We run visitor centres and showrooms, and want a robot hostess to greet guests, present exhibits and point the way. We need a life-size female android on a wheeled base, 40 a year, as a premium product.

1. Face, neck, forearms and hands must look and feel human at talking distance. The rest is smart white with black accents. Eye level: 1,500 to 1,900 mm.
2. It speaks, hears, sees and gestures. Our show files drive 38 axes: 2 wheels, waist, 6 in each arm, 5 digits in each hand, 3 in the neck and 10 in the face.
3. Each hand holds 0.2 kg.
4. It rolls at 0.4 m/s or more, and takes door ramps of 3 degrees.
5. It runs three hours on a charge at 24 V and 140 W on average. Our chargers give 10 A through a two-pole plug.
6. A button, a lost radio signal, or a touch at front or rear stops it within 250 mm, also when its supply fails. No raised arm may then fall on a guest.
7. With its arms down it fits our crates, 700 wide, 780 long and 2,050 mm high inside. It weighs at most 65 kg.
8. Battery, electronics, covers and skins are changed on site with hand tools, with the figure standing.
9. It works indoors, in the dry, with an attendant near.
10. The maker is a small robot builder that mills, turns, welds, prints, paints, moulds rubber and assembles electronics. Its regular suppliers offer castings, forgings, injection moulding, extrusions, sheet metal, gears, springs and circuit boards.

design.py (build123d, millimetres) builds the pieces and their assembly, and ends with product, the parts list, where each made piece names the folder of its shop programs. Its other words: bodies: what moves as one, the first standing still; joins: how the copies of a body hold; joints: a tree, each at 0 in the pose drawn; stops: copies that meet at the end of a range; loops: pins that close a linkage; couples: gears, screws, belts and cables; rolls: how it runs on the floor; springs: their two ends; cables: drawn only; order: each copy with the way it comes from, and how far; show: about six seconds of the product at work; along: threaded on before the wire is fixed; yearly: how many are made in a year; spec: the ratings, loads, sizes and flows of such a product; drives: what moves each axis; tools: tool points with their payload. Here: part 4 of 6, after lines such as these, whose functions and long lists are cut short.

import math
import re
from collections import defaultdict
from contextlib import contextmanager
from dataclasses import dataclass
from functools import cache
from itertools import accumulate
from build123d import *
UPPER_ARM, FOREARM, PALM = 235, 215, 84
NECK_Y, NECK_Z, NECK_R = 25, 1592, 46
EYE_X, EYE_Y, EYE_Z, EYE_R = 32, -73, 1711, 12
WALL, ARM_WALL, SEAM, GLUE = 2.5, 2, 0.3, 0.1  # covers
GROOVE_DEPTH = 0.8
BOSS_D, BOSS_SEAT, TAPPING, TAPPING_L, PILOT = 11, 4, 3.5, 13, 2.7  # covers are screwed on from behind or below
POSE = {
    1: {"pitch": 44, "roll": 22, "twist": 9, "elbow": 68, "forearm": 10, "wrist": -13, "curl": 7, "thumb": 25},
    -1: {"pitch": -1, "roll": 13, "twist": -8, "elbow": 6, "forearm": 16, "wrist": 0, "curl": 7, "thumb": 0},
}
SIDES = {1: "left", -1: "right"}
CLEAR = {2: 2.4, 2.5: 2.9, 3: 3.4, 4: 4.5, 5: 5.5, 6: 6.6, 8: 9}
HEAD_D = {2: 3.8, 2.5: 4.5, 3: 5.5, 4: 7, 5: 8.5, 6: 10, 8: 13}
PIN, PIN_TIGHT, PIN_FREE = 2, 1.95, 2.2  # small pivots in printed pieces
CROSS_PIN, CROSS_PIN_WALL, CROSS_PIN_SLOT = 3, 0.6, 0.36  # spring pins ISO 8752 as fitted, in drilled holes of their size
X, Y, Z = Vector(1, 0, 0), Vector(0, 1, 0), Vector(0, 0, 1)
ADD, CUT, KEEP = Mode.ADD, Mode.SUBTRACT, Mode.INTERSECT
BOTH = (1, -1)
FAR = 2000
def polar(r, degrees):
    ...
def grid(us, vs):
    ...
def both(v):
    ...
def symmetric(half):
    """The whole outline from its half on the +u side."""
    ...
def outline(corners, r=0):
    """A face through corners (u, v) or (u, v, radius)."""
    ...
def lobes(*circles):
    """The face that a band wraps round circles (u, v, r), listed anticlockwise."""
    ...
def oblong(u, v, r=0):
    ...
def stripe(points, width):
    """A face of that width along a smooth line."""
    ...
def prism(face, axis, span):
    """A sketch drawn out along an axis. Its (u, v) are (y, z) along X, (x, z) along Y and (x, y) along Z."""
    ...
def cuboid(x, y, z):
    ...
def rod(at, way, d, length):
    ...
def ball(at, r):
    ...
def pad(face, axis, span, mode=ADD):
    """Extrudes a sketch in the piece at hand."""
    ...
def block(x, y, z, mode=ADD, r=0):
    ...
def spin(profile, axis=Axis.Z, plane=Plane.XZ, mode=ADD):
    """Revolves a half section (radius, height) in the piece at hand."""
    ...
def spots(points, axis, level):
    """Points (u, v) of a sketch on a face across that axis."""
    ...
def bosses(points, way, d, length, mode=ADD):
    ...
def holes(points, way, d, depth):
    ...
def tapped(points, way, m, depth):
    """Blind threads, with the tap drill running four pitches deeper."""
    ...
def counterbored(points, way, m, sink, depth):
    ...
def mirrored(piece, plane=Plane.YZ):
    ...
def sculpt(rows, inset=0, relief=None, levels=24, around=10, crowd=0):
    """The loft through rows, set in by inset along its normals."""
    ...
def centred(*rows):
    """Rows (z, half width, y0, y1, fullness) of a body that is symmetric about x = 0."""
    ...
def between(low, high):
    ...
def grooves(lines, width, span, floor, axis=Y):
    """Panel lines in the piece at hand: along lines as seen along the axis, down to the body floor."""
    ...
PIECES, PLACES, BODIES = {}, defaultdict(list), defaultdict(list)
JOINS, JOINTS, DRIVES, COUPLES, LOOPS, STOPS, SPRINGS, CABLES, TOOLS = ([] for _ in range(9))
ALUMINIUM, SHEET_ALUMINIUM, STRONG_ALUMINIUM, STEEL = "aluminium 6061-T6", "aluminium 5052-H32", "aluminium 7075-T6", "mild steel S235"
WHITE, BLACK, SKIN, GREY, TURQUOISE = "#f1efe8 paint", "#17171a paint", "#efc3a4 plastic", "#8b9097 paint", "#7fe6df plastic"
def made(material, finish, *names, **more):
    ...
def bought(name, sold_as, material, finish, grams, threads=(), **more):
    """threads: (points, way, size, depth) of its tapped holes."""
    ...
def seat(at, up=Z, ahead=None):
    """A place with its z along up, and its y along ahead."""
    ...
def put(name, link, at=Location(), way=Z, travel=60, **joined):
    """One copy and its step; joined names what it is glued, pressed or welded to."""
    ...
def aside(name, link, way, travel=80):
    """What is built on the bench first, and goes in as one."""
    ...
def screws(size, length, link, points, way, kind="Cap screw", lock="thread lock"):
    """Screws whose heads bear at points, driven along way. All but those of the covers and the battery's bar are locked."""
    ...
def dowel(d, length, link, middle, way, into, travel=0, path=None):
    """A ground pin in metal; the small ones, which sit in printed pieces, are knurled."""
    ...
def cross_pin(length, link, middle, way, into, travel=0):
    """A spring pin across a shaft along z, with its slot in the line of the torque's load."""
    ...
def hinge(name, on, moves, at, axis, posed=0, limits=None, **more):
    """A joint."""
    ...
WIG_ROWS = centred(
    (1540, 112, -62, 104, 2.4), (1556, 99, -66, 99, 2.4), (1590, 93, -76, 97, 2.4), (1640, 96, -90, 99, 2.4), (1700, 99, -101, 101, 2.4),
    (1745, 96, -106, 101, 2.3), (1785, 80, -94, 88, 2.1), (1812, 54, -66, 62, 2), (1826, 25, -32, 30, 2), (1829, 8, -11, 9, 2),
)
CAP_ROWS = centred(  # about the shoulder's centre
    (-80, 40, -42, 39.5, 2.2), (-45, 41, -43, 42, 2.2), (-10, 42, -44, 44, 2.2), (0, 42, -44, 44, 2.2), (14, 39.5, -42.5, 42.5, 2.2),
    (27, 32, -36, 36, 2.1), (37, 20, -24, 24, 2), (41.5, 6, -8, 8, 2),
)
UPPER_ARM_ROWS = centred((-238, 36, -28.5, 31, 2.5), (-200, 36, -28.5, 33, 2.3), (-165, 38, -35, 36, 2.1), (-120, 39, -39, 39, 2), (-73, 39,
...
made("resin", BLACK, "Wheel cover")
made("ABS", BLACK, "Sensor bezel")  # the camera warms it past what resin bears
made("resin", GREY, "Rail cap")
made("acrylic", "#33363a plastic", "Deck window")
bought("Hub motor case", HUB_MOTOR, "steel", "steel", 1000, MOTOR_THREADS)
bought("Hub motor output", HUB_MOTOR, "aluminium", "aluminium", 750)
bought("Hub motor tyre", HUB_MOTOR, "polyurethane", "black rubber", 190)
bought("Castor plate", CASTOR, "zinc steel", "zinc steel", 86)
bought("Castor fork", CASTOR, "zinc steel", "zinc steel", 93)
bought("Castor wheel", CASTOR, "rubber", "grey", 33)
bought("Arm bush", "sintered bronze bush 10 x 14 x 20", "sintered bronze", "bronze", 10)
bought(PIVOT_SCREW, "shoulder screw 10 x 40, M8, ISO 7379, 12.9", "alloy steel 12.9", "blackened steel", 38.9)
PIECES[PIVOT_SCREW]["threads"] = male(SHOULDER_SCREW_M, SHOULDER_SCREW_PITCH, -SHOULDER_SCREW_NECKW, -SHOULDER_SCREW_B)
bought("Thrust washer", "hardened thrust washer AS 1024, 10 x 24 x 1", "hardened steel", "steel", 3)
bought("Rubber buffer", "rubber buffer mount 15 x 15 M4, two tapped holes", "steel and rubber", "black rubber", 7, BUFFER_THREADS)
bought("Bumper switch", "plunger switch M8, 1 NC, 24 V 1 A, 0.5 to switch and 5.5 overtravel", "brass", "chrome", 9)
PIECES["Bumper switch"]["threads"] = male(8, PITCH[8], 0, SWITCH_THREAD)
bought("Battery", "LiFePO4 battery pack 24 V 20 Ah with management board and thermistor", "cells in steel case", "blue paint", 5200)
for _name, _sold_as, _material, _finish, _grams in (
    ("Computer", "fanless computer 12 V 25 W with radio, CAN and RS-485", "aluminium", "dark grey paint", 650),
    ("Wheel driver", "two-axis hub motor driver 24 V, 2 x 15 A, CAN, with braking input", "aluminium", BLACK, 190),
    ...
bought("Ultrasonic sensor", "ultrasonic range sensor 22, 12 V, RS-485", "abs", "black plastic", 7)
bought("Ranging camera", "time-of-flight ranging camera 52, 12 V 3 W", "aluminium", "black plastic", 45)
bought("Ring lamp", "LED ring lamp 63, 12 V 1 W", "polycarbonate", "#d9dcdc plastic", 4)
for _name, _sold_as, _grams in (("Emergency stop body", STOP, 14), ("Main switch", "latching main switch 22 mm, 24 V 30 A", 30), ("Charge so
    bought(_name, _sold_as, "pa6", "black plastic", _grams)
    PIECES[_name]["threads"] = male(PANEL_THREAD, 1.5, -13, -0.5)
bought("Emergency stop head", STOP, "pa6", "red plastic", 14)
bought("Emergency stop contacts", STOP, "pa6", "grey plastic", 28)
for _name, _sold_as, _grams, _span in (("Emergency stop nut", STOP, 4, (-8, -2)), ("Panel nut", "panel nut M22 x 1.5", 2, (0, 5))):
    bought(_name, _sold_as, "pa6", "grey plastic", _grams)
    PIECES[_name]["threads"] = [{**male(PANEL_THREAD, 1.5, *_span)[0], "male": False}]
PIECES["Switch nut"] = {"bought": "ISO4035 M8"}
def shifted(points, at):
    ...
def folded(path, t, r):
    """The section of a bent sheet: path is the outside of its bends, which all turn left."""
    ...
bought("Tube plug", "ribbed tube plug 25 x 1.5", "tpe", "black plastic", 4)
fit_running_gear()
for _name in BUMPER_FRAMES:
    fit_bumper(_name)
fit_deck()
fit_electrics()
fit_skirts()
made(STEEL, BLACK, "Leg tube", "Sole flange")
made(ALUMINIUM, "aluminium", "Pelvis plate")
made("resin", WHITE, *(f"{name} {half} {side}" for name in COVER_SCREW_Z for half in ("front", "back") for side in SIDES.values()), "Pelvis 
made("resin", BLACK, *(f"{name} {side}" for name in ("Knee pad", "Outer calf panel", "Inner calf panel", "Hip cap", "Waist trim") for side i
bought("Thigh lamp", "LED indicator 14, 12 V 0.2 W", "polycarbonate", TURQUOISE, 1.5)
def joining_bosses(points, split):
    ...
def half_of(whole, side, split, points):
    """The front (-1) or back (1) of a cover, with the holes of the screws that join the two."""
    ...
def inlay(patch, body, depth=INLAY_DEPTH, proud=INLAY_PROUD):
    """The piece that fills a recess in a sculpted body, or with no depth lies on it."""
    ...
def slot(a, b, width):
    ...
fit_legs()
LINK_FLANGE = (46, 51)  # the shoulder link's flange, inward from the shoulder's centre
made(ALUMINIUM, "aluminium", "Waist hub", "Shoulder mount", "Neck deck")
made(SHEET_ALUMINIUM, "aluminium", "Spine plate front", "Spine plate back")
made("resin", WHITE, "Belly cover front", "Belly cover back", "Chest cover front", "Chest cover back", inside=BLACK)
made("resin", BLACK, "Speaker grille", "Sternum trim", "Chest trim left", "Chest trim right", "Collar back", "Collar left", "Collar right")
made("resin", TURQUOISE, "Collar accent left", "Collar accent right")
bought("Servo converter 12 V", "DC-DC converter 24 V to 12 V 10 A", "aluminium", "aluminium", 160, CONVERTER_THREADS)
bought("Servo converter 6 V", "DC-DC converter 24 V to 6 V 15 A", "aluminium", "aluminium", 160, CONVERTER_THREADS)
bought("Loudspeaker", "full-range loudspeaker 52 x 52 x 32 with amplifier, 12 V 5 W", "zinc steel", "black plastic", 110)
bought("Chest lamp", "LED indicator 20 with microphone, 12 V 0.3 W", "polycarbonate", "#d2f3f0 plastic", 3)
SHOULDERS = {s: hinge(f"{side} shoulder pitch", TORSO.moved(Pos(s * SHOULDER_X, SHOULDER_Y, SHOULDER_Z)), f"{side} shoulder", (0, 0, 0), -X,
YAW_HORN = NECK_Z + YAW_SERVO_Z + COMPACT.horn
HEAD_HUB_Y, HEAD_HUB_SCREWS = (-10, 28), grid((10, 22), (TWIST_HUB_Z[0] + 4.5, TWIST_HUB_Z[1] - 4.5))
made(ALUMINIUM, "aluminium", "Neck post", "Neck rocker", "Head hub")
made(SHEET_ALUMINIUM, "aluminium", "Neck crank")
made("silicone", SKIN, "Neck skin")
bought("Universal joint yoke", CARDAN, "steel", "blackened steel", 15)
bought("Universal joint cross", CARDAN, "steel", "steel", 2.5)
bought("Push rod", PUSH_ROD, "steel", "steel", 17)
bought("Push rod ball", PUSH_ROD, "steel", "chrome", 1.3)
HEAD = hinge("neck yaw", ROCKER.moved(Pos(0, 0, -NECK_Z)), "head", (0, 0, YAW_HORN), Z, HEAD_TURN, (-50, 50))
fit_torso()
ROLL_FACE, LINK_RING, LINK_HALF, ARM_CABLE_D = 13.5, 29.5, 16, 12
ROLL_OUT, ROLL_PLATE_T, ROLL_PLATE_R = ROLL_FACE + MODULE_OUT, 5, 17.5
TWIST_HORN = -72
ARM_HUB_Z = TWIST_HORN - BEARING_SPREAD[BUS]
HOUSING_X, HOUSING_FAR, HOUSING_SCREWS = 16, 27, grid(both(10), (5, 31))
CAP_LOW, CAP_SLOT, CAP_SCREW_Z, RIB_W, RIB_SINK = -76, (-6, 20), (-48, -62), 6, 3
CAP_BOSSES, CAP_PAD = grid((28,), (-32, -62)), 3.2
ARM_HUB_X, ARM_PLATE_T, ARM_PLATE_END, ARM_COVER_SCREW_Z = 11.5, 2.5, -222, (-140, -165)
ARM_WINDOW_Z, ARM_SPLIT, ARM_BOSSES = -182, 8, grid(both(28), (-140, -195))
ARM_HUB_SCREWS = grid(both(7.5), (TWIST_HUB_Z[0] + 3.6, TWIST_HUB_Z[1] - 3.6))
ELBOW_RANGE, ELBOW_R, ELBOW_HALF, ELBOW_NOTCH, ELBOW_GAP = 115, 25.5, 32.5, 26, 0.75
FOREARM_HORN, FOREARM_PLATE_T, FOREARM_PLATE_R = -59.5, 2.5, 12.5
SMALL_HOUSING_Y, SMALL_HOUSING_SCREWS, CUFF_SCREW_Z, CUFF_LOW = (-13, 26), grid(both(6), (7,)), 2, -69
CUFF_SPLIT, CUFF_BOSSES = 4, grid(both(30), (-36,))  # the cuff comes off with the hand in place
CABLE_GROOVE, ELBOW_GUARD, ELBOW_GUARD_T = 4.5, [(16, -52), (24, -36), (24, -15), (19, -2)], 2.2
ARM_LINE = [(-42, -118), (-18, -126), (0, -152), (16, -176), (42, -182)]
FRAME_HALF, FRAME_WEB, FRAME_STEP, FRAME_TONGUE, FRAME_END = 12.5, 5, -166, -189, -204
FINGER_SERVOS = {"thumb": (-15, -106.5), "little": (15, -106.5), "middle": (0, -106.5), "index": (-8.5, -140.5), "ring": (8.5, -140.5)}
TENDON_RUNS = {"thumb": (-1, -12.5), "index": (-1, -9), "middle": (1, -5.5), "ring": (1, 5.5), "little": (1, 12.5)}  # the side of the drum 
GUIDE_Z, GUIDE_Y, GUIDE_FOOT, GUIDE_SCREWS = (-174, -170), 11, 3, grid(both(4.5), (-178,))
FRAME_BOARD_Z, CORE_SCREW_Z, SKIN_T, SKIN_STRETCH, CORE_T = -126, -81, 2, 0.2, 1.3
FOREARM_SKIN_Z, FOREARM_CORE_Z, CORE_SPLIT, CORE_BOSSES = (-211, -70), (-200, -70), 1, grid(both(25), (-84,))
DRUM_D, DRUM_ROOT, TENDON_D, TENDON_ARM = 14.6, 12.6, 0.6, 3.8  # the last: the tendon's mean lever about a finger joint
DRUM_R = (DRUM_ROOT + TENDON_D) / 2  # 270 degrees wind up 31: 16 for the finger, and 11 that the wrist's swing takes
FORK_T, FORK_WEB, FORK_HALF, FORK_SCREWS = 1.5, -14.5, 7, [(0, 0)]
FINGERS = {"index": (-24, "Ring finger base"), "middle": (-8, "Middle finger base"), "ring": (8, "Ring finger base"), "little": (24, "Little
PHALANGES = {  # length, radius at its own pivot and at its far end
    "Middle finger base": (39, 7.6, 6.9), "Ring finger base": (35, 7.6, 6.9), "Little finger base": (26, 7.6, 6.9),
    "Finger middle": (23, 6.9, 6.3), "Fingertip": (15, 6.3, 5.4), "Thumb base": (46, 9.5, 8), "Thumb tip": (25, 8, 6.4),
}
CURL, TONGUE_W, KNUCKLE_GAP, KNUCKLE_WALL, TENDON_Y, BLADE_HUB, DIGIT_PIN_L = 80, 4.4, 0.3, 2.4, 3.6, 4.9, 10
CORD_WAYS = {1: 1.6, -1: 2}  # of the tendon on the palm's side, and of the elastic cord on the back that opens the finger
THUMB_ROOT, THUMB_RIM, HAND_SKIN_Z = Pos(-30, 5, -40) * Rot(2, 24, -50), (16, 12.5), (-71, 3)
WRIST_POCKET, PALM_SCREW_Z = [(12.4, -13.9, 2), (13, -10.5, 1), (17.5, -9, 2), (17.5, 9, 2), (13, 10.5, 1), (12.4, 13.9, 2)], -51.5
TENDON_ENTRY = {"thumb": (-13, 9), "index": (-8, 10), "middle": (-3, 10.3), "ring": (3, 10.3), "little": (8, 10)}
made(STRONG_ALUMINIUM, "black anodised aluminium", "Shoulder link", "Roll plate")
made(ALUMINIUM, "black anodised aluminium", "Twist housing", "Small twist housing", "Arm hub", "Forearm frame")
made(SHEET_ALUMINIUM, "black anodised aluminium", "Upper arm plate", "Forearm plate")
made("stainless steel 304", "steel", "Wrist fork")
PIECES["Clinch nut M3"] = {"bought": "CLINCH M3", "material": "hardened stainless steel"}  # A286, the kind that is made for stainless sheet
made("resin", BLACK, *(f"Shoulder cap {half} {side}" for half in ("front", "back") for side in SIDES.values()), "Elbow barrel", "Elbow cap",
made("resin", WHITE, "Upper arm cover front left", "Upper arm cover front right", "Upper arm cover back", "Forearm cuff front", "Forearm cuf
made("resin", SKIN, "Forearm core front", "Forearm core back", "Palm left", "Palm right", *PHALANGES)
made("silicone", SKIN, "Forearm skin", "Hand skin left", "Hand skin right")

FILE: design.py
def make_roll_plate():
    with BuildPart() as plate:
        pad(outline(symmetric([(HOUSING_X, TWIST_HORN - housing_top(BUS), 3), (HOUSING_X, -20), (ROLL_PLATE_R, -14), (ROLL_PLATE_R, ROLL_PLATE_R, ROLL_PLATE_R - 0.1)])), Y, (0, ROLL_PLATE_T))
        holes(spots(MODULE_OUT_BOLTS + [(x, TWIST_HORN - z) for x, z in HOUSING_SCREWS], Y, 0), Y, CLEAR[3], ROLL_PLATE_T)
        holes([Vector()], Y, MODULE_BORE, ROLL_PLATE_T)
        holes(spots(grid((0,), CAP_SCREW_Z), Y, 0), Y, 2.5, ROLL_PLATE_T)
    return plate.part


def make_twist_housing():
    with BuildPart() as housing:
        pad(outline(symmetric([(HOUSING_X, -ROLL_OUT, 1.5), (HOUSING_X, HOUSING_FAR, 5)])), Z, (-BUS.proud, housing_top(BUS)))
        housing_bores(BUS)
        tapped(spots(HOUSING_SCREWS, Y, -ROLL_OUT), Y, 3, 7)
    return housing.part


def make_small_twist_housing():
    near, far = SMALL_HOUSING_Y
    with BuildPart() as housing:
        pad(outline(symmetric([(BUS.horn, near, 3), (BUS.horn, 12, 4), (11, far, 4)])), Z, (-COMPACT.proud, HOUSING_TOP))
        housing_bores(COMPACT)
        for s in BOTH:
            tapped(spots(SMALL_HOUSING_SCREWS, X, s * BUS.horn), -s * X, 3, 6.5)
        tapped([Vector(0, far, CUFF_SCREW_Z)], -Y, 2.5, 6)
    return housing.part


def make_arm_hub():
    with BuildPart() as hub:
        block(both(ARM_HUB_X), both(BUS.wide / 2), TWIST_HUB_Z, r=1.5)
        hub_bores(2 * ARM_HUB_X)
        holes(spots(ARM_HUB_SCREWS, Y, -BUS.wide / 2), Y, 3, BUS.wide)
    return hub.part


def hub_screws():
    return [(x, ARM_HUB_Z - z) for x, z in ARM_HUB_SCREWS]


def elbow_servo_screws():
    return [(x, up - UPPER_ARM) for up, x in BUS.side_holes]


def make_upper_arm_plate():
    with BuildPart() as plate:
        pad(oblong(both(ARM_HUB_X + 1), (ARM_PLATE_END, ARM_HUB_Z - TWIST_HUB_Z[0]), 2), Y, both(ARM_PLATE_T / 2))
        for points, d in ((hub_screws(), CLEAR[3]), (elbow_servo_screws(), CLEAR[2.5]), (grid((0,), ARM_COVER_SCREW_Z), 2.5), ([(0, ARM_WINDOW_Z)], ARM_CABLE_D)):
            holes(spots(points, Y, -ARM_PLATE_T), Y, d, 2 * ARM_PLATE_T)
    return plate.part


def forearm_plate_screws():
    return [(y, FOREARM_HORN - z) for y, z in SMALL_HOUSING_SCREWS]


def make_forearm_plate():
    with BuildPart() as plate:
        pad(outline(symmetric([(11, FOREARM_HORN - 13, 3), (11, -22), (FOREARM_PLATE_R, -12), (FOREARM_PLATE_R, FOREARM_PLATE_R, FOREARM_PLATE_R - 0.1)])), X, both(FOREARM_PLATE_T / 2))
        holes(spots(HORN_BOLTS, X, -FOREARM_PLATE_T), X, CLEAR[2], 2 * FOREARM_PLATE_T)
        holes(spots(forearm_plate_screws(), X, -FOREARM_PLATE_T), X, CLEAR[3], 2 * FOREARM_PLATE_T)
    return plate.part


def ribbed_shell(rows, span, face, screw_z, wall=ARM_WALL, inset=0, more=()):
    """In the piece at hand: a sleeve with a rib at its back, screwed to the face at y."""
    add(sculpt(rows, inset) & between(*span))
    add(sculpt(rows, inset + wall).cut(cuboid(both(RIB_W / 2 + 0.6), (face, 100), (min(screw_z) - 5, max(screw_z) + 5)), *more), mode=CUT)
    holes(spots(grid((0,), screw_z), Y, face), Y, CLEAR[2.5], RIB_SINK)
    holes(spots(grid((0,), screw_z), Y, face + RIB_SINK), Y, HEAD_D[2.5] + 0.5, 60)


@cache
def shoulder_cap():
    plate = ROLL_OUT + ROLL_PLATE_T
    with BuildPart() as cap:
        ribbed_shell(CAP_ROWS, (CAP_LOW, FAR), plate + CAP_PAD, CAP_SCREW_Z, more=joining_bosses(CAP_BOSSES, CAP_SLOT[1]))
        block(both(RIB_W / 2), (plate, plate + CAP_PAD), (min(CAP_SCREW_Z) - 5, max(CAP_SCREW_Z) + 5))
        holes(spots(grid((0,), CAP_SCREW_Z), Y, plate), Y, CLEAR[2.5], CAP_PAD)
    return cap.part


def make_shoulder_cap_front_left():
    with BuildPart() as cap:
        add(half_of(shoulder_cap(), -1, CAP_SLOT[1], CAP_BOSSES))
        pad(outline([(0, 0), polar(80, 66), (-80, 80), (-80, -90), (-20, -90), (-20, 0)]), Y, (CAP_SLOT[0], FAR), CUT)  # the link swings here as the arm rolls
    return cap.part


def make_shoulder_cap_back_left():
    return half_of(shoulder_cap(), 1, CAP_SLOT[1], CAP_BOSSES)


def make_shoulder_cap_front_right():
    return mirrored(make_shoulder_cap_front_left())


def make_shoulder_cap_back_right():
    return mirrored(make_shoulder_cap_back_left())


def crook(z, side):
    """What the covers above (1) and below (-1) the elbow leave free, so that it bends."""
    y, rise = polar(90, ELBOW_RANGE / 2)
    wedge = outline([(0, z + side * ELBOW_GAP), (-y, z + side * (rise + ELBOW_GAP)), (-y, z - side * 20), (90, z - side * 20), (90, z + side * ELBOW_GAP)])
    return [prism(wedge, X, both(60)), rod((-60, 0, z), X, ELBOW_NOTCH, 120)]


@cache
def upper_arm_cover():
    with BuildPart() as cover:
        ribbed_shell(UPPER_ARM_ROWS, (-UPPER_ARM - 1, CAP_LOW - 1), BUS.wide / 2 + ARM_PLATE_T, ARM_COVER_SCREW_Z, more=joining_bosses(ARM_BOSSES, ARM_SPLIT))
        add(crook(-UPPER_ARM, 1), mode=CUT)
    return cover.part


def make_upper_arm_cover_front_left():
    with BuildPart() as front:
        add(half_of(upper_arm_cover(), -1, ARM_SPLIT, ARM_BOSSES))
        grooves([ARM_LINE], 2, (-60, 5), sculpt(UPPER_ARM_ROWS, GROOVE_DEPTH))
    return front.part


def make_upper_arm_cover_front_right():
    return mirrored(make_upper_arm_cover_front_left())


def make_upper_arm_cover_back():
    return half_of(upper_arm_cover(), 1, ARM_SPLIT, ARM_BOSSES)


@cache
def forearm_cuff():
    with BuildPart() as cuff:
        ribbed_shell(CUFF_ROWS, (CUFF_LOW, 1), SMALL_HOUSING_Y[1], (FOREARM_HORN - CUFF_SCREW_Z,), more=joining_bosses(CUFF_BOSSES, CUFF_SPLIT))
        add(crook(0, -1), mode=CUT)
    return cuff.part


def make_forearm_cuff_front():
    return half_of(forearm_cuff(), -1, CUFF_SPLIT, CUFF_BOSSES)


def make_forearm_cuff_back():
    return half_of(forearm_cuff(), 1, CUFF_SPLIT, CUFF_BOSSES)


def make_elbow_guard():
    return inlay(prism(outline(symmetric(ELBOW_GUARD), 5), Y, (5, 60)), lambda inset: sculpt(CUFF_ROWS, inset), 0, ELBOW_GUARD_T)


def elbow_ball(x0, x1):
    """A slice of the round body that shows in the crook of the elbow."""
    radius = lambda x: ELBOW_R * (1 - (abs(x) / (ELBOW_HALF + 0.5)) ** 3) ** (1 / 3)
    edge = Edge.make_spline([Vector(x, radius(x)) for x in (x0 + (x1 - x0) * k / 6 for k in range(7))])
    corners = [edge @ 1, Vector(x1, 0), Vector(x0, 0), edge @ 0]
    return Face(Wire([edge, *(Edge.make_line(a, b) for a, b in zip(corners, corners[1:]))]))


def make_elbow_barrel():
    half, plates = BUS.wide / 2 + GLUE, BUS.wide / 2 + ARM_PLATE_T + 3
    with BuildPart() as barrel:
        revolve(elbow_ball(0.5 - BUS.horn, BUS.horn - 0.5), Axis.X)
        pad(outline(symmetric([(half, -BUS.near - GLUE), (half, UPPER_ARM + ARM_PLATE_END - 0.5), (plates, UPPER_ARM + ARM_PLATE_END - 0.5), (plates, 40)])), X, both(30), CUT)
        groove = lobes((0, 0, ELBOW_R + 1), (0, 1, ELBOW_R + 1)) & oblong((-2, 40), both(40))
        add(prism(groove, X, both(CABLE_GROOVE / 2)).cut(rod(X * -10, X, 2 * (ELBOW_R - CABLE_GROOVE), 20)), mode=CUT)
    return barrel.part


def make_elbow_cap():
    with BuildPart() as cap:
        revolve(elbow_ball(BUS.horn + FOREARM_PLATE_T, ELBOW_HALF - 1), Axis.X)
        holes([Vector()], X, HORN_ROOM - 1, 60)
    return cap.part


def wrist_servo_screws():
    return [(x, up - FOREARM) for up, x in COMPACT.side_holes]


def forearm_frame_outline():
    top, hub = (FOREARM_HORN - z for z in TWIST_HUB_Z)
    return outline(symmetric([(9, FRAME_END, 2), (9, FRAME_STEP - 8, 6), (15.5, FRAME_STEP + 2, 6), (15.5, -135, 6), (22, -129, 4), (22, hub - 2, 3), (ARM_HUB_X, hub + 4, 6), (ARM_HUB_X, top, 1)]))


def make_forearm_frame():
    top, hub = (FOREARM_HORN - z for z in TWIST_HUB_Z)
    with BuildPart() as frame:
        pad(forearm_frame_outline(), Y, both(FRAME_HALF))
        block(both(30), (0, 20), (FRAME_END - 1, hub), CUT)
        block(both(30), (-COMPACT.wide / 2, 20), (FRAME_END - 1, FRAME_TONGUE), CUT)
        block(both(30), (-20, -FRAME_WEB), (FRAME_STEP, hub), CUT)
        bore_with_lead_in((0, 0, top), -Z, SHAFT_SEAT, top - hub - 0.5)
        holes([Vector(-20, 0, FOREARM_HORN - SHAFT_PIN_Z)], X, CROSS_PIN, 40)
        for x, z in FINGER_SERVOS.values():
            at = seat((x, 0, z), Y, -Z)
            extrude(at * micro_window(), amount=FRAME_WEB, dir=-Y, mode=CUT)
            holes([(at * Pos(*p)).position for p in MICRO_HOLES], -Y, 2, FRAME_WEB)
        holes(spots(wrist_servo_screws(), Y, -FRAME_HALF), Y, CLEAR[2], FRAME_HALF - COMPACT.wide / 2)
        tapped(spots(shifted(SERVO_BOARD_HOLES, (0, FRAME_BOARD_Z)), Y, -FRAME_HALF), Y, 2, 4)
        tapped(spots(GUIDE_SCREWS, Y, 0), -Y, 2, 4)
        tapped([Vector(0, FRAME_HALF, CORE_SCREW_Z)], -Y, 2.5, 4.5)
    return frame.part


def make_tendon_drum():
    low, top = HUB_Z
    with BuildPart() as drum:
        spin([(0, low), (DRUM_D / 2, low), (DRUM_D / 2, low + 0.9), (DRUM_ROOT / 2, low + 1.3), (DRUM_ROOT / 2, top - 1.3), (DRUM_D / 2, top - 0.9), (DRUM_D / 2, top), (0, top)])
        splined_bore()
        holes([Vector(0, 1.2 - DRUM_ROOT / 2, low)], Z, 1, top)  # the tendon goes through here, and ends in a crimp sleeve
    return drum.part


def make_tendon_guide():
    """Its eyes stand on both sides, so that it serves both hands."""
    with BuildPart() as guide:
        pad(outline(symmetric([(8, 0), (15, 6, 2), (15, GUIDE_Y + 2.5, 2)])), Z, GUIDE_Z)
        block(both(8), (0, GUIDE_FOOT), (GUIDE_SCREWS[0][1] - 3, GUIDE_Z[1]))
        holes(spots(grid({s * x for _, x in TENDON_RUNS.values() for s in BOTH}, (GUIDE_Y,)), Z, GUIDE_Z[0]), Z, CORD_WAYS[1], GUIDE_Z[1] - GUIDE_Z[0])
        holes(spots(GUIDE_SCREWS, Y, 0), Y, CLEAR[2], GUIDE_FOOT)
    return guide.part


@cache
def forearm_core():
    steadies = [cuboid(both(6), (-30, -FRAME_HALF), (-188, -184)), cuboid(both(2), (COMPACT.wide / 2, 30), (-199, -193))]  # on the frame, and on the wrist's servo
    with BuildPart() as core:
        ribbed_shell(FOREARM_ROWS, FOREARM_CORE_Z, FRAME_HALF, (CORE_SCREW_Z,), CORE_T, SKIN_T, joining_bosses(CORE_BOSSES, CORE_SPLIT) + steadies)
    return core.part


def make_forearm_core_front():
    return half_of(forearm_core(), -1, CORE_SPLIT, CORE_BOSSES)


def make_forearm_core_back():
    return half_of(forearm_core(), 1, CORE_SPLIT, CORE_BOSSES)


def make_forearm_skin():
    """It is rolled down to the wrist to open the core."""
    with BuildPart() as skin:
        add(sculpt(FOREARM_ROWS) & between(*FOREARM_SKIN_Z))
        add(sculpt(FOREARM_ROWS, SKIN_T + SKIN_STRETCH), mode=CUT)
    return skin.part


FORK_SECTION = [(-COMPACT.horn - FORK_T, 12), (-COMPACT.horn - FORK_T, FORK_WEB), (COMPACT.horn + FORK_T, FORK_WEB), (COMPACT.horn + FORK_T, 12)]


def make_wrist_fork():
    with BuildPart() as fork:
        pad(folded(FORK_SECTION, FORK_T, FORK_T), Y, both(12))
        pad(outline(symmetric([(FORK_HALF, FORK_WEB - 1), (FORK_HALF, -10.5), (8.4, -8.5), (8.4, 8.4, 2.7)])), X, both(20), KEEP)
        holes(spots(HORN_BOLTS, X, -20), X, CLEAR[2], 40)
        holes(spots(FORK_SCREWS, Z, FORK_WEB), Z, CLINCH[3][2], FORK_T)
    return fork.part


def digit_room(r, length):
    """Where the next phalanx turns, about its pivot: a socket, and a relief for the bent finger."""
    bent = Rot(CURL + 2, 0, 0) * rod((0, 0, 0), -Z, 2 * (r + KNUCKLE_GAP), length)
    return [ball((0, 0, 0), r + KNUCKLE_GAP + 0.05), bent, cuboid(both(r + 1.2), (-20, 20), (-length, r / 2))]


def blade(at, r):
    half = r - KNUCKLE_WALL
    return at * prism(outline([(-half, r + 3), (-half, -half, half - 0.1), (half, -half, half - 0.1), (half, r + 3)]), X, both(TONGUE_W / 2))


def tongue(at, r):
    """The blade that the next phalanx is pinned to, in the piece at hand."""
    add(blade(at, r))
    add(at * rod((-r, 0, 0), X, PIN_TIGHT, 2 * r), mode=CUT)
    for s, d in CORD_WAYS.items():
        add(at * prism(slot((0, s * TENDON_Y), (0, s * (r - 1.2)), d + 0.1), Z, (-r, 0.3 * r)), mode=CUT)
        add(at * rod((0, s * TENDON_Y, 0), Z, d, r + 4), mode=CUT)
    groove = prism(oblong((-r, TENDON_Y), (-r, 0)), X, both(CORD_WAYS[-1] / 2 + 0.1))  # the cord wraps the hub as the joint bends
    add(at * groove.cut(rod(X * -r, X, BLADE_HUB, 2 * r)), mode=CUT)


def phalanx(name, last=False):
    length, r0, r1 = PHALANGES[name]
    end, room = Pos(0, 0, -length), r0 - KNUCKLE_WALL + KNUCKLE_GAP
    with BuildPart() as bone:
        revolve(Plane.XZ * (lobes((0, -length, r1), (0, 0, r0)) & oblong((0, 20), both(100))), Axis.Z)
        if not last:
            add([end * free for free in digit_room(r1, 20)], mode=CUT)
            tongue(end, r1)
        pad(outline([(-room, 20), (-room, -room, room - 0.1), (0.4 * room, -room), (20, -3.5 - room), (20, 20)]), X, both(TONGUE_W / 2 + 0.2), CUT)  # the slot's back stops it at straight
        holes([X * -20], X, PIN_FREE, 40)
        for s, d in CORD_WAYS.items():
            holes([Vector(0, s * TENDON_Y, 0)], -Z, d, length - (1 if last else r1 + 3))
        if last:
            holes([Vector(0, -r0, 2 - length)], Y, 3, 2 * r0)  # the tendon's crimp sleeve and the cord's knot lie here
    return bone.part


def make_middle_finger_base():
    return phalanx("Middle finger base")


def make_ring_finger_base():
    return phalanx("Ring finger base")


def make_little_finger_base():
    return phalanx("Little finger base")


def make_finger_middle():
    return phalanx("Finger middle")


def make_fingertip():
    return phalanx("Fingertip", True)


def make_thumb_base():
    return phalanx("Thumb base")


def make_thumb_tip():
    return phalanx("Thumb tip", True)


def hand_body(inset=0):
    return sculpt(HAND_ROWS, inset, levels=22)


def thumb_sweep(r, half):
    return THUMB_ROOT * prism(lobes((0, 0, r), (0, -60, r), (60, -10, r)), X, both(half))


def hand_rooms():
    """What the palm leaves free for the knuckles and the thumb."""
    r, thumb = PHALANGES["Ring finger base"][1], PHALANGES["Thumb base"][1] + 2 * KNUCKLE_GAP
    knuckles = prism(outline([(-20, r / 2), (0, r / 2), (20, r + 7), (20, -20), (-20, -20)]), X, both(50)), rod((-50, 0, 0), X, 2 * (r + KNUCKLE_GAP), 100)
    return [*(Pos(0, 0, -PALM) * room for room in knuckles), thumb_sweep(thumb, thumb)]


def wrist_pocket():
    return prism(outline(symmetric(WRIST_POCKET)), Z, (FORK_WEB, 20))


def skinned():
    """Where the palm is covered: rims at the knuckles and round the thumb stay bare, for the mould to shut on."""
    return cuboid(both(50), both(30), HAND_SKIN_Z).cut(thumb_sweep(*THUMB_RIM))


def cord_runs(s):
    """Where each tendon (1) or elastic cord (-1) enters the palm at the wrist, and where it reaches its knuckle."""
    ends = {"thumb": (THUMB_ROOT * Pos(0, s * TENDON_Y, 8)).position, **{name: Vector(x, s * TENDON_Y, 6 - PALM) for name, (x, _) in FINGERS.items()}}
    return {name: (Vector(x, s * y, FORK_WEB), ends[name]) for name, (x, y) in TENDON_ENTRY.items()}


def hand_tongues():
    return [*((Pos(x, 0, -PALM), PHALANGES[name][1]) for x, name in FINGERS.values()), (THUMB_ROOT, PHALANGES["Thumb base"][1])]


def fork_keys():
    """They stand at both edges of the wrist fork."""
    return [cuboid(both(6), (s * (FORK_HALF + GLUE), s * (FORK_HALF + 1.5)), (FORK_WEB - 1, FORK_WEB + FORK_T)) for s in BOTH]


def make_palm_left():
    with BuildPart() as palm:
        add(hand_body() & between(-PALM, FORK_WEB))
        add(skinned().cut(hand_body(SKIN_T)), mode=CUT)
        add(hand_rooms(), mode=CUT)
        add(fork_keys())
        for at, r in hand_tongues():
            tongue(at, r)
        for s, d in CORD_WAYS.items():
            for start, end in cord_runs(s).values():
                holes([start - (end - start) * 0.03], end - start, d, 1.1 * (end - start).length)
        holes(spots(FORK_SCREWS, Z, FORK_WEB), -Z, CLEAR[3], PALM)
        holes(spots(FORK_SCREWS, Z, PALM_SCREW_Z), -Z, HEAD_D[3] + 0.7, PALM)
    return palm.part


def make_hand_skin_left():
    with BuildPart() as skin:
        add(hand_body() & skinned())
        add(hand_body(SKIN_T) & between(-FAR, FORK_WEB), mode=CUT)
        add(wrist_pocket(), mode=CUT)
    return skin.part


def make_palm_right():
    return mirrored(make_palm_left())


def make_hand_skin_right():
    return mirrored(make_hand_skin_left())


def flipped(at, s):
    """A place on the left hand, for the hand on side s."""
    plane, flip = Plane(at), lambda v: Vector(s * v.X, v.Y, v.Z)
    return seat(flip(plane.origin), flip(plane.z_dir), flip(plane.y_dir))


def fit_digit(side, name, on, bones, curl, **more):
    """A finger or thumb, pinned together on the bench. Returns its links."""
    links, parts = [], []
    for k, bone in enumerate(bones):
        joint = f"{side} {name}" + (f" joint {k + 1}" if k else "")
        links.append(hinge(joint, on, f"{side} {name} phalanx {k + 1}", (0, 0, 0), X, curl, (0, CURL), **({} if k else more)))
        on = links[-1].moved(Pos(0, 0, -PHALANGES[bone][0]))
        if k:
            COUPLES.append({"follows": joint, "drive": f"{side} {name}", "ratio": 1, "cable": True})
    with aside(f"{side} {name}", links[0], -Z, 20):
        for k, (bone, link) in enumerate(zip(bones, links)):
            parts.append(put(bone, link, way=-Z, travel=20))
            if k:
                dowel(PIN, DIGIT_PIN_L, link.named(links[k - 1].name), (0, 0, 0), X, [parts[-2]])
    return links


ARMS = {}


def fit_forearm(s, side, forearm, shaft):
    pose = POSE[s]
    at = seat((0, 0, -FOREARM), X, Z)
    hand = hinge(f"{side} wrist", forearm, f"{side} hand", at.position, X, pose["wrist"], (-30, 30))
    wrist, drums = hand.moved(Pos(at.position)), {}
    with aside(f"{side} forearm frame", forearm, -Z, 25):
        frame = put("Forearm frame", forearm)
        for name, (x, z) in FINGER_SERVOS.items():
            drums[name] = hinge(f"{side} {name} drum", forearm, f"{side} {name} drum", (s * x, 0, z), -s * TENDON_RUNS[name][0] * Y).moved(Pos(s * x, 0, z))
            micro_drive(f"{side} {name}", forearm, forearm.named(drums[name].name), seat((s * x, 0, z), Y, -Z), "Tendon drum", speed=80, **{"with": f"{side} wrist"})
            COUPLES.append({"follows": f"{side} {name} drum", "drive": f"{side} {name}", "ratio": (2 if name == "thumb" else 3) * TENDON_ARM / DRUM_R, "cable": True})
        put("Tendon guide", forearm, way=Y, travel=20)
        screws(2, 6, forearm, spots(GUIDE_SCREWS, Y, GUIDE_FOOT), -Y, "Pan screw")
        put("Servo board", forearm, seat((0, -FRAME_HALF, FRAME_BOARD_Z), -Y, Z), -Y, 20)
        screws(2, 5, forearm, spots(shifted(SERVO_BOARD_HOLES, (0, FRAME_BOARD_Z)), Y, -FRAME_HALF - BOARD_T), Y, "Pan screw")
        drive(f"{side} wrist", "Compact servo", forearm, hand, at, speed=150, way=Y, travel=30, **COMPACT_RATING)
        screws(2, 6, forearm, spots(wrist_servo_screws(), Y, -FRAME_HALF), Y, "Pan screw")
        with aside(f"{side} wrist fork", wrist, -Z, 30):
            clinch_nut(3, wrist, (*FORK_SCREWS[0], FORK_WEB + FORK_T), Z, put("Wrist fork", wrist), Z)
        for way in (X, -X):
            screws(2, 5, wrist, [p - way * (COMPACT.horn + FORK_T) for p in spots(HORN_BOLTS, X, 0)], way, "Pan screw")
    cross_pin(20, forearm, (0, 0, FOREARM_HORN - SHAFT_PIN_Z), s * X, [frame, shaft])
    core = put("Forearm core back", forearm, way=Y, travel=40)
    screws(2.5, 6, forearm, [Vector(0, FRAME_HALF + RIB_SINK, CORE_SCREW_Z)], -Y, lock=None)
    put("Forearm core front", forearm, way=-Y, travel=40)
    screws(TAPPING, TAPPING_L, forearm, spots(CORE_BOSSES, Y, CORE_SPLIT + BOSS_SEAT), -Y, "Tapping screw")
    put("Forearm skin", forearm, way=-Z, travel=170, press=core)
    with aside(f"{side} palm", wrist, -Z, 30):
        palm = put(f"Palm {side}", wrist)
        put(f"Hand skin {side}", wrist, travel=100, overmould=palm)
    screws(3, 40, wrist, spots(FORK_SCREWS, Z, PALM_SCREW_Z), Z)
    first = {"index": {"after": {f"{side} thumb": -pose["thumb"]}}} if pose["thumb"] else {}  # a bent thumb meets the index in a pinch, and opens for a fist
    links = {name: fit_digit(side, name, wrist.moved(Pos(s * x, 0, -PALM)), (base, "Finger middle", "Fingertip"), pose["curl"], **first.get(name, {})) for name, (x, base) in FINGERS.items()}
    dowel(PIN, 60, wrist, (0, 0, -PALM), s * X, [palm])
    root = wrist.moved(flipped(THUMB_ROOT, s))
    links["thumb"] = fit_digit(side, "thumb", root, ("Thumb base", "Thumb tip"), pose["thumb"])
    dowel(PIN, 16, root, (0, 0, 0), -s * X, [palm])
    TOOLS.append({"on": palm, "at": wrist.point((0, 10, -55)), "payload_kg": 0.2})
    ARMS[s].update(forearm=forearm, wrist=wrist, drums=drums, digits=links)


def fit_arm(s, side):
    pose, shoulder = POSE[s], SHOULDERS[s]
    roll = hinge(f"{side} shoulder roll", shoulder, f"{side} arm root", (0, 0, 0), -s * Y, pose["roll"], (5, 85))  # at 5 the arm lies against the body
    upper = hinge(f"{side} arm twist", roll, f"{side} upper arm", (0, 0, TWIST_HORN), -s * Z, pose["twist"], (-60, 60))
    elbow = hinge(f"{side} elbow", upper, f"{side} elbow", (0, 0, -UPPER_ARM), -X, pose["elbow"], (0, ELBOW_RANGE)).moved(Pos(0, 0, -UPPER_ARM))
    forearm = hinge(f"{side} forearm twist", elbow, f"{side} forearm", (0, 0, FOREARM_HORN), s * Z, pose["forearm"], (10, 170))
    ARMS[s] = {"shoulder": shoulder, "roll": roll, "upper": upper, "elbow": elbow}
    link = shoulder.moved(Rot(0, 90 - 90 * s, 0))
    line_hole(ARM_CABLE_D, link, X * -LINK_FLANGE[0], X, put("Shoulder link", link, way=X, travel=30), LINK_FLANGE[1] - LINK_FLANGE[0])
    screws(3, 10, link, spots(MODULE_OUT_BOLTS, X, -LINK_FLANGE[0]), -X, "Button screw")
    drive(f"{side} shoulder roll", "Joint module", shoulder, roll, seat(Y * ROLL_FACE, Y, Z), speed=90, travel=20, **SHOULDER_RATING)
    screws(3, 10, shoulder, spots(MODULE_BOLTS, Y, ROLL_FACE + MODULE_WALL), -Y)
    horn = seat((0, 0, TWIST_HORN), -Z, -Y)
    with aside(f"{side} arm twist", roll, Y, 70):
        drive(f"{side} arm twist", "Bus servo", roll, upper, horn * Pos(0, 0, -BUS.horn), speed=120, **BUS_RATING)
        pinned_hub("Arm hub", upper.moved(horn * Pos(0, 0, BEARING_SPREAD[BUS])), twist_unit(BUS, "Twist housing", roll.moved(horn), upper.moved(horn)))
        put("Roll plate", roll, Pos(0, ROLL_OUT), Y, 20)
        screws(3, 10, roll, spots([(x, TWIST_HORN - z) for x, z in HOUSING_SCREWS], Y, ROLL_OUT + ROLL_PLATE_T), -Y, "Button screw")
        for way in (Y, -Y):
            plate = put("Upper arm plate", upper, Pos(way * (BUS.wide + ARM_PLATE_T) / -2), -way, 20)
            screws(3, 8, upper, [p - way * (BUS.wide / 2 + ARM_PLATE_T) for p in spots(hub_screws(), Y, 0)], way, "Button screw")
        line_hole(ARM_CABLE_D, upper, (0, BUS.wide / 2 + ARM_PLATE_T, ARM_WINDOW_Z), Y, plate)
        at = seat((0, 0, -UPPER_ARM), X, Z)
        servo, _ = drive(f"{side} elbow", "Bus servo", upper, elbow.moved(Pos(0, 0, UPPER_ARM)), at, speed=120, way=-Z, **BUS_RATING)
        for way in (Y, -Y):
            screws(2.5, 6, upper, [p - way * (BUS.wide / 2 + ARM_PLATE_T) for p in spots(elbow_servo_screws(), Y, 0)], way)
    screws(3, 10, roll, spots(MODULE_OUT_BOLTS, Y, ROLL_OUT + ROLL_PLATE_T), -Y, "Button screw")
    put(f"Shoulder cap back {side}", roll, way=Y, travel=30)
    screws(2.5, 10, roll, spots(grid((0,), CAP_SCREW_Z), Y, ROLL_OUT + ROLL_PLATE_T + CAP_PAD + RIB_SINK), -Y, lock=None)
    put(f"Shoulder cap front {side}", roll, way=-Y, travel=70)
    screws(TAPPING, TAPPING_L, roll, [Vector(s * x, CAP_SLOT[1] + BOSS_SEAT, z) for x, z in CAP_BOSSES], -Y, "Tapping screw")
    put("Elbow barrel", upper, Pos(0, 0, -UPPER_ARM), -Z, 40, glue=servo)
    put("Upper arm cover back", upper, way=Y, travel=40)
    screws(2.5, 6, upper, spots(grid((0,), ARM_COVER_SCREW_Z), Y, BUS.wide / 2 + ARM_PLATE_T + RIB_SINK), -Y, lock=None)
    put(f"Upper arm cover front {side}", upper, way=-Y, travel=60)
    screws(TAPPING, TAPPING_L, upper, spots(ARM_BOSSES, Y, ARM_SPLIT + BOSS_SEAT), -Y, "Tapping screw")
    horn = seat((0, 0, FOREARM_HORN), -Z, Y)
    with aside(f"{side} forearm twist", elbow, -Z, 55):
        drive(f"{side} forearm twist", "Compact servo", elbow, forearm, horn * Pos(0, 0, -COMPACT.horn), speed=150, **COMPACT_RATING)
        shaft = twist_unit(COMPACT, "Small twist housing", elbow.moved(horn), forearm.moved(horn))
        for way in (X, -X):
            plate = put("Forearm plate", elbow, Pos(way * (BUS.horn + FOREARM_PLATE_T / 2)), way, 20)
            screws(3, 8, elbow, [p + way * (BUS.horn + FOREARM_PLATE_T) for p in spots(forearm_plate_screws(), X, 0)], -way, "Button screw")
            put("Elbow cap", elbow, Rot(0, 0, 90 - 90 * way.X), way, 20, glue=plate)
    for way in (X, -X):
        screws(2, 6, elbow, [p + way * (BUS.horn + FOREARM_PLATE_T) for p in spots(HORN_BOLTS, X, 0)], -way)
    cuff = put("Forearm cuff back", elbow, way=Y, travel=40)
    put("Elbow guard", elbow, way=Y, travel=30, glue=cuff)
    screws(2.5, 8, elbow, [Vector(0, SMALL_HOUSING_Y[1] + RIB_SINK, FOREARM_HORN - CUFF_SCREW_Z)], -Y, lock=None)
    put("Forearm cuff front", elbow, way=[-Y * 2, -Z * 100])  # with the elbow straight, it comes off forward
    screws(TAPPING, TAPPING_L, elbow, spots(CUFF_BOSSES, Y, CUFF_SPLIT + BOSS_SEAT), -Y, "Tapping screw")
    fit_forearm(s, side, forearm, shaft)


for _s, _side in SIDES.items():
    fit_arm(_s, _side)


# ---------------------------------------------------------------- Head, about the neck's axis
PLATE_X, HEAD_PLATE_T = COMPACT.thick / 2, 2
PLATE_OUT = PLATE_X + HEAD_PLATE_T
HEAD_PLATE = [(-24, 1641, 3), (-24, 1659.5, 3), (31, 1659.5, 3), (50, 1700, 8), (50, 1782, 8), (-52, 1782, 8), (-59, 1758, 4), (-59, 1742, 3), (-45, 1738, 3), (-45, 1689, 6), (-69, 1686, 3), (-69, 1715, 3.9), (-77, 1715, 3.9), (-77, 1680, 6), (-65, 1668, 4), (-65, 1641, 3)]
JAW_AXIS, JAW_HUB_D, JAW_BRANCH, JAW_ARCH_Z, JAW_FRONT, TEETH_T = (-8, 1692), 23, (30, 34), (1630, 1636), -88, 4
CRANK, LID_OPEN = 18, 62
FACE_SERVOS = {"lid": (-31, 1722), "eye pitch": (-31, 1711), "brow": (-44, 1750), "mouth corner": (-50, 1648), "lip": (-50, 1660)}
LEVER_TIPS, PAD_R = {"brow": (-82, 1744), "mouth corner": (-82.5, 1646), "lip": (-90, 1661)}, 3
LEVER_X = (PLATE_OUT + HUB_Z[0], PLATE_OUT + HUB_Z[1])
CHIN_PAD, CUP_D, CUP_BASE, CUP_LIP = (0, -87.5, 1628), 9, 4, 1.5  # cups on the face's skin snap over the pads, which push and pull it
FACE_PADS = {"jaw": Vector(CHIN_PAD), "lip": Vector(0, *LEVER_TIPS["lip"]), **{f"{side} {kind}": Vector(s * sum(LEVER_X) / 2, *LEVER_TIPS[kind]) for kind in ("brow", "mouth corner") for s, side in SIDES.items()}}
HEAD_WINDOW, HEAD_WINDOW_D = (14, 1728), 16
LINK_T, LINK_W, LINK_PLAY = 1, 4.2, 0.2
HEAD_SPACERS, SKULL_MOUNTS, HEAD_BOARD = ((-12, 1742), (-58, 1678)), ((32, 1742), (40, 1706)), (0, 1770)
BOARD_SPACER = 3
SKULL_SPLIT, SKULL_T, SKULL_BOSSES, SKULL_SEAT = -18, 2, grid(both(44), (1762,)) + grid(both(51), (1672,)), 6
YAW_ROOM_D, YAW_ROOM_TOP = 70, 1645  # the skull turns about the yaw servo, its plugs and their leads
FACE_T, FACE_BACK, FACE_TOP = 2.8, -20, 1790  # a wall under 3 peels off the mould's core
FACE_LEAN = 9  # of its upper and lower edge, so that the mould shuts at about 4 degrees
MAGNETS, MAGNET_D, MAGNET_T, MAGNET_BOSS = [Vector(s * x, y, z) for x, y, z in ((20, -76, 1768), (44, -67, 1680)) for s in BOTH], 6, 2, 9  # they hold the face on the skull
SKULL_WINDOWS = ([(0, 1692), (48, 1692), (48, 1734), (30, 1754), (0, 1754)], [(0, 1668), (30, 1668), (30, 1652), (0, 1652)])
UPPER_TEETH_Z, LOWER_TEETH_Z = (1645.5, 1653), (1636, 1643.5)
EYE_OPENING = [[(-13, -1.5), (-6, 5.2), (4, 6), (14.5, 1.5)], [(14.5, 1.5), (6, -4.6), (-4, -5.2), (-13, -1.5)]]
MOUTH, MOUTH_GAP = [(0, 1644), (9, 1644.4), (18, 1646.5)], 1.2
LID_R, LID_SECTOR, LID_HUB, IRIS_D, IRIS_DEPTH = (12.4, 13.6), (55, 158), 6, 11.5, 5
CRADLE_DECK, CRADLE_BAR, STALK_Z, TAIL_Z = (-8, -5), (16.5, 21), (-2.5, 2.3), (2.7, 5)
FRINGE = [(0, 1752), (3, 1722), (10, 1720), (11, 1746), (15, 1721), (23, 1723), (24, 1744), (28, 1723), (37, 1723), (37, 1741), (42, 1722), (52, 1719), (59, 1686), (65, 1710), (73, 1670), (72, 1630), (60, 1585), (56, 1530)]
WIG_OPENING_Y, WIG_ROOM_Z, WIG_ROOM = -12, 1728, centred((1536, 88, -90, 90, 2.4), (1600, 82, -96, 87, 2.4), (1680, 78, -97, 85, 2.6), (1730, 75, -96, 84, 2.6))

made(SHEET_ALUMINIUM, "aluminium", "Head plate")
made("stainless steel 304", "steel", "Lid link", "Eye pitch link", "Eye tie bar")
made("resin", "#e9e2d2 plastic", "Skull front", "Skull back", "Jaw")
made("resin", BLACK, "Eye cradle", "Servo crank", "Brow lever", "Mouth lever", "Lip lever")

made("resin", "#f6f4f0 plastic", "Eyeball")
made("resin", "#3a2620 paint", "Eyelid left", "Eyelid right")
made("silicone", SKIN, "Face skin", "Skin cup")
bought("Eye camera", "endoscope camera module 11.5 with iris ring, USB 5 V", "glass", "#2a1a12 plastic", 1)
bought("Wig", "wig, shoulder length with fringe, on a net cap", "fabric", "#4a3224 fabric", 260)
PIECES["Magnet"] = {"bought": f"MAGNET {MAGNET_D}x{MAGNET_T}"}
bought("Board spacer", "nylon spacer 2.2 x 4 x 3", "nylon", "white plastic", 0.03)


def on_plate(at, s=1):
    """A micro servo's place on a head plate: its long end points backward."""
    return seat((s * PLATE_OUT, *at), s * X, Y)


def make_head_plate():
    """The left and the right one are alike; drawn from x = 0 to its thickness."""
    y, z = JAW_AXIS
    through = {
        CLEAR[3]: [*HEAD_SPACERS, *SKULL_MOUNTS, *((u, YAW_HORN + v) for u, v in HEAD_HUB_SCREWS)],
        CLEAR[2]: [(y + v, z + u) for u, v in COMPACT.face_holes],
        2: [(u + p[1], v) for u, v in FACE_SERVOS.values() for p in MICRO_HOLES] + [(HEAD_BOARD[0] + v, HEAD_BOARD[1]) for _, v in SERVO_BOARD_HOLES],
        PIN + 0.1: [(EYE_Y, EYE_Z)],
        HORN_D + 1: [JAW_AXIS],
        HEAD_WINDOW_D: [HEAD_WINDOW],
    }
    with BuildPart() as plate:
        pad(outline(HEAD_PLATE), X, (0, HEAD_PLATE_T))
        for d, points in through.items():
            holes(spots(points, X, 0), X, d, HEAD_PLATE_T)
        for at in FACE_SERVOS.values():
            extrude(seat((0, *at), X, Y) * micro_window(), amount=HEAD_PLATE_T, dir=X, mode=CUT)
    return plate.part


def arch(half, front, back, t):
    """A U-shaped band in plan, open to the back."""
    bow = lambda w, y: outline(symmetric([(0.55 * w, y, 0.7 * w), (w, y + 1.15 * w, 1.2 * w), (w, back)]))
    return bow(half, front) - bow(half - t, front + t)


def teeth(z, front):
    """A dental arch, in the piece at hand."""
    pad(arch(18, front, front + 28, TEETH_T), Z, z)


def make_jaw():
    y, z = JAW_AXIS
    with BuildPart() as jaw:
        pad(arch(JAW_BRANCH[1], JAW_FRONT, -12, JAW_BRANCH[1] - JAW_BRANCH[0] + 1), Z, JAW_ARCH_Z)
        pad(outline(symmetric([(12, JAW_FRONT + 2), (19, JAW_FRONT + 12), (19, JAW_FRONT + 30)])), Z, (JAW_ARCH_Z[1] - 2, JAW_ARCH_Z[1]))
        teeth(LOWER_TEETH_Z, JAW_FRONT)
        _, chin_y, chin_z = CHIN_PAD
        holes([Vector(CHIN_PAD) + Y * (CUP_LIP + 0.5)], -Y, CUP_D + 1, CUP_BASE)
        pad(outline([(chin_y, chin_z - 1.5), (chin_y + 10, chin_z - 1.5, 2), (chin_y + 10, JAW_ARCH_Z[1]), (chin_y + 2, JAW_ARCH_Z[1]), (chin_y + 2, chin_z + 1.5), (chin_y, chin_z + 1.5)]), X, both(1.8))
        add(ball(CHIN_PAD, PAD_R))
        for s in BOTH:
            pad(lobes((y - 8, JAW_ARCH_Z[0] + 5, 5), (y, z, 6)), X, [s * x for x in JAW_BRANCH])
            bosses([Vector(s * COMPACT.horn, y, z)], s * X, JAW_HUB_D, JAW_BRANCH[1] - COMPACT.horn)
            counterbored(spots(shifted(HORN_BOLTS, JAW_AXIS), X, s * JAW_BRANCH[1]), -s * X, 2, JAW_BRANCH[1] - COMPACT.horn - 3, JAW_BRANCH[1] - COMPACT.horn)
    return jaw.part


def make_servo_crank():
    with BuildPart() as crank:
        pad(lobes((0, 0, HUB_D / 2), (0, CRANK, 2.8)), Z, HUB_Z)
        splined_bore()
        holes([Vector(0, CRANK, HUB_Z[0])], Z, PIN_TIGHT, HUB_Z[1])
    return crank.part


def lever(name, reach_in=0):
    """A lever that ends in a round pad under the skin."""
    length = math.dist(FACE_SERVOS[name], LEVER_TIPS[name])
    with BuildPart() as arm:
        pad(lobes((0, 0, HUB_D / 2), (0, length, PAD_R - 1.2)), Z, HUB_Z)
        tip = Vector(0, length, sum(HUB_Z) / 2 - reach_in)
        if reach_in:
            block(both(2), (length - 12, length - 8), (tip.Z - 2, HUB_Z[1]))
            block(both(2), (length - 12, length), (tip.Z - 2, tip.Z + 2))
            block(both(5), (length - 8, FAR), HUB_Z, CUT)
        add(ball(tip, PAD_R))
        splined_bore()
    return arm.part


def make_brow_lever():
    return lever("brow")


def make_mouth_lever():
    return lever("mouth corner")


def make_lip_lever():
    return lever("lip", sum(LEVER_X) / 2)


def flat_link(*eyes):
    with BuildPart() as link:
        pad(slot((0, min(eyes)), (0, max(eyes)), LINK_W), Z, (0, LINK_T))
        holes([Y * v for v in eyes], Z, PIN_FREE, LINK_T)
    return link.part


def link_length(name):
    return math.dist(FACE_SERVOS[name], (EYE_Y, EYE_Z))


def make_lid_link():
    return flat_link(0, link_length("lid"))


def make_eye_pitch_link():
    return flat_link(0, link_length("eye pitch"))


def make_eye_tie_bar():
    return flat_link(-EYE_X, 0, EYE_X)


def make_eye_cradle():
    """About the line through both eyes."""
    half = PLATE_X - 0.3
    with BuildPart() as cradle:
        block(both(half), (-11, 23.5), CRADLE_DECK, r=2)
        block(both(EYE_X + 2.5), CRADLE_BAR, CRADLE_DECK)
        for s in BOTH:
            pad(lobes((0, CRADLE_DECK[0] + 3.5, 3.4), (0, 0, 3.5)), X, (s * 6.5, s * half))
            pad(slot((s * EYE_X, 0), (s * EYE_X, CRADLE_BAR[1] - 2.5), 5), Z, STALK_Z)
            block((s * (EYE_X - 2.5), s * (EYE_X + 2.5)), CRADLE_BAR, (CRADLE_DECK[0], STALK_Z[0] + 1))
            holes([Vector(s * 6, 0, 0)], s * X, PIN_TIGHT, 6)
            holes([Vector(s * EYE_X, 0, -5)], Z, PIN_FREE, 10)
        pad(lobes((0, -CRANK, 2.8), (CRADLE_BAR[1] - 2.2, CRADLE_DECK[0] + 0.5, 2.1)), X, (LEVER_X[0] + 1, LEVER_X[1]))
        holes([Vector(LEVER_X[0], 0, -CRANK)], X, PIN_TIGHT, 5)
        bosses(spots(MICRO_HOLES, Z, CRADLE_DECK[0]), -Z, 5, 3)
        pad(micro_window(), Z, (CRADLE_DECK[0] - 3, CRADLE_DECK[1]), CUT)
        holes(spots(MICRO_HOLES, Z, CRADLE_DECK[1]), -Z, 1.7, 6)  # pilots of the tapping screws
    return cradle.part


def make_eyeball():
    with BuildPart() as eye:
        add(ball((0, 0, 0), EYE_R))
        pad(slot((0, 6), (0, CRANK), 5), Z, TAIL_Z)
        block(both(EYE_R), (-3, EYE_R), (STALK_Z[0] - 0.2, STALK_Z[1] + 0.2), CUT)
        holes([Vector(0, IRIS_DEPTH - EYE_R, 0)], -Y, IRIS_D + 2 * GLUE, IRIS_DEPTH)
        holes([Vector(0, -EYE_R, 0)], Y, 8, EYE_R - 2.5)  # for the camera's lead
        holes([Vector(0, 0, -EYE_R), Vector(0, CRANK, -EYE_R)], Z, PIN_TIGHT, 2 * EYE_R)
    return eye.part


def make_eye_camera():
    with BuildPart() as camera:
        bosses([Vector(0, IRIS_DEPTH - EYE_R, 0)], -Y, IRIS_D, IRIS_DEPTH + 1)
        add(ball((0, 0, 0), EYE_R + 0.1), mode=KEEP)
    return camera.part


def make_eyelid_left():
    """About the eye's centre."""
    lug, inward = polar(CRANK, LID_OPEN), PLATE_OUT + 0.3 - EYE_X
    with BuildPart() as lid:
        add(ball((0, 0, 0), LID_R[1]))
        pad(outline([(0, 0), polar(30, LID_SECTOR[0]), polar(30, sum(LID_SECTOR) / 2), polar(30, LID_SECTOR[1])]), X, (-LID_R[1] - 1, EYE_R - 1), KEEP)
        bosses([X * inward], X, LID_HUB, -inward - 10)
        pad(lobes((*polar(8, LID_OPEN + 14), 2.2), (*lug, 2.8)), X, (LEVER_X[0] + 1 - EYE_X, LEVER_X[1] - EYE_X))
        add(ball((0, 0, 0), LID_R[0]), mode=CUT)
        holes([X * inward], X, PIN_FREE, 10)
        holes([Vector(LEVER_X[0] - EYE_X, *lug)], X, PIN_TIGHT, 5)
    return lid.part


def make_eyelid_right():
    return mirrored(make_eyelid_left())


def make_board_spacer():
    return make_ring(2.2, 4, BOARD_SPACER)


@cache
def skull():
    with BuildPart() as shell:
        add(head_body(FACE_T + GLUE) & between(JAW_ARCH_Z[0] - 8, FAR))
        mounts = [rod((s * PLATE_OUT, y, z), s * X, BOSS_D - 1, 80) for s in BOTH for y, z in SKULL_MOUNTS]
        cups = [rod(p + Y * (MAGNET_T + 1.5), -Y, MAGNET_BOSS + 4, 40) for p in MAGNETS]
        add(head_body(FACE_T + GLUE + SKULL_T).cut(*joining_bosses(SKULL_BOSSES, SKULL_SPLIT), *mounts, *cups), mode=CUT)
    return shell.part


def make_skull_front():
    with BuildPart() as front:
        add(half_of(skull(), -1, SKULL_SPLIT, SKULL_BOSSES))
        block(both(100), (-150, 0), (0, 1652.5), CUT)
        holes(MAGNETS, -Y, MAGNET_BOSS + 0.4, 40)
        holes(MAGNETS, Y, MAGNET_D + GLUE, MAGNET_T)
        pad(outline(symmetric(SKULL_WINDOWS[0][1:-1]), 6), Y, (-150, -60), CUT)
        for s in BOTH:
            pad(oblong((s * 16.5, s * 30), (1640, 1665), 3), Y, (-150, -60), CUT)
        pad(oblong((-22, 5), (1653.4, 1669), 1), Y, (-150, -60), CUT)
        teeth(UPPER_TEETH_Z, JAW_FRONT - 3.5)
        block(both(100), (JAW_FRONT + 12, 0), (0, 1654.5), CUT)
    return front.part


def make_skull_back():
    with BuildPart() as back:
        add(half_of(skull(), 1, SKULL_SPLIT, SKULL_BOSSES))
        add(ball((0, 0, NECK_Z), NECK_R + 1.5), mode=CUT)
        block(both(40), (SKULL_SPLIT - 1, 0), (0, 1640), CUT)
        holes([Z * NECK_Z], Z, YAW_ROOM_D, YAW_ROOM_TOP - NECK_Z)
        for s in BOTH:
            holes(spots(SKULL_MOUNTS, X, s * PLATE_OUT), s * X, CLEAR[3], SKULL_SEAT)
            holes(spots(SKULL_MOUNTS, X, s * (PLATE_OUT + SKULL_SEAT)), s * X, HEAD_D[3] + 1, 80)
    return back.part


def eye_opening(s):
    return Face(Wire([Edge.make_spline([Vector(s * (EYE_X + u), EYE_Z + v) for u, v in edge]) for edge in EYE_OPENING]))


def face_openings():
    rooms = [ball((s * EYE_X, EYE_Y, EYE_Z), LID_R[1] + 0.4) for s in BOTH]
    return [*(prism(eye_opening(s), Y, (-150, EYE_Y + 4)) for s in BOTH), *rooms, prism(stripe(sorted(symmetric(MOUTH)), MOUTH_GAP), Y, (-150, -70))]


def face_extent():
    """The face ends in front of the ears, and along the jaw's line."""
    return prism(outline([(-150, 1590 - FACE_LEAN), (-58, 1590), (-44, 1606), (FACE_BACK, 1622), (FACE_BACK, FACE_TOP - FACE_LEAN), (-150, FACE_TOP)]), X, both(100))


def face_room():
    """The inside of the face, less the lands of its cups and the sockets that grip its magnets."""
    lands = [rod(p - Y * (CUP_BASE + GLUE), -Y, CUP_D + 0.6, 20) for p in FACE_PADS.values()]
    return face_body(FACE_T).cut(*lands, *(rod(p, -Y, MAGNET_BOSS, 40).cut(rod(p, -Y, MAGNET_D - GLUE, MAGNET_T)) for p in MAGNETS))


def cup_body():
    return Solid.make_cone(CUP_D / 2, CUP_D / 2 - 0.2, CUP_BASE + CUP_LIP, Plane.XY.offset(-CUP_BASE))


def make_skin_cup():
    with BuildPart() as cup:
        add(cup_body())
        add(ball((0, 0, 0), PAD_R), mode=CUT)
    return cup.part


def make_magnet():
    return make_dowel_pin(MAGNET_D, MAGNET_T, 0.15)


def make_face_skin():
    with BuildPart() as skin:
        add(face_body() & face_extent())
        add(face_room(), mode=CUT)
        add(face_openings(), mode=CUT)
    return skin.part


def make_wig():
    with BuildPart() as wig:
        add(sculpt(WIG_ROWS, 0, locks, 18, 30))
        add(head_body(FACE_T) & between(WIG_ROOM_Z - 4, FAR), mode=CUT)
        add(head_body(-2) & cuboid(both(FAR), (-FAR, FACE_BACK + SEAM), (WIG_ROOM_Z - 4, FACE_TOP + SEAM)), mode=CUT)
        add(sculpt(WIG_ROOM, levels=8), mode=CUT)
        pad(outline(symmetric(FRINGE)), Y, (-150, WIG_OPENING_Y), CUT)
    return wig.part


def pivot(link, at, way, into):
    """A headed pin through a flat link that lies LINK_PLAY off the face at."""
    return put("Link pin", link, seat(Vector(at) + way * (LINK_T + 2 * LINK_PLAY), way), way, 8, press=into)


def parallel_link(name, piece, s, crank, crank_copy, target, target_copy, angle, servo):
    """The link from a servo's crank to a lug that stands parallel to it on the eye's line."""
    a, b = (Vector(s * LEVER_X[1], *shifted([polar(CRANK, angle)], at)[0]) for at in (servo, (EYE_Y, EYE_Z)))
    bar = hinge(f"{name} link", HEAD.named(crank.name), f"{name} link", a, X)
    LOOPS.append({"between": [bar.name, target.name], "at": HEAD.point(b), "axis": HEAD.way(X)})
    put(piece, bar, seat(a + X * (s * LINK_PLAY), s * X, (b - a).normalized()), s * X, 10)
    pivot(HEAD.named(crank.name), a, s * X, crank_copy)
    pivot(HEAD.named(target.name), b, s * X, target_copy)


def face_servo(joint, body, s, at, arm, angle, speed=300):
    """A micro servo on the plate of side s, whose arm points angle up from backward."""
    return micro_drive(joint, HEAD, body, on_plate(at, s), arm, s * angle, speed)
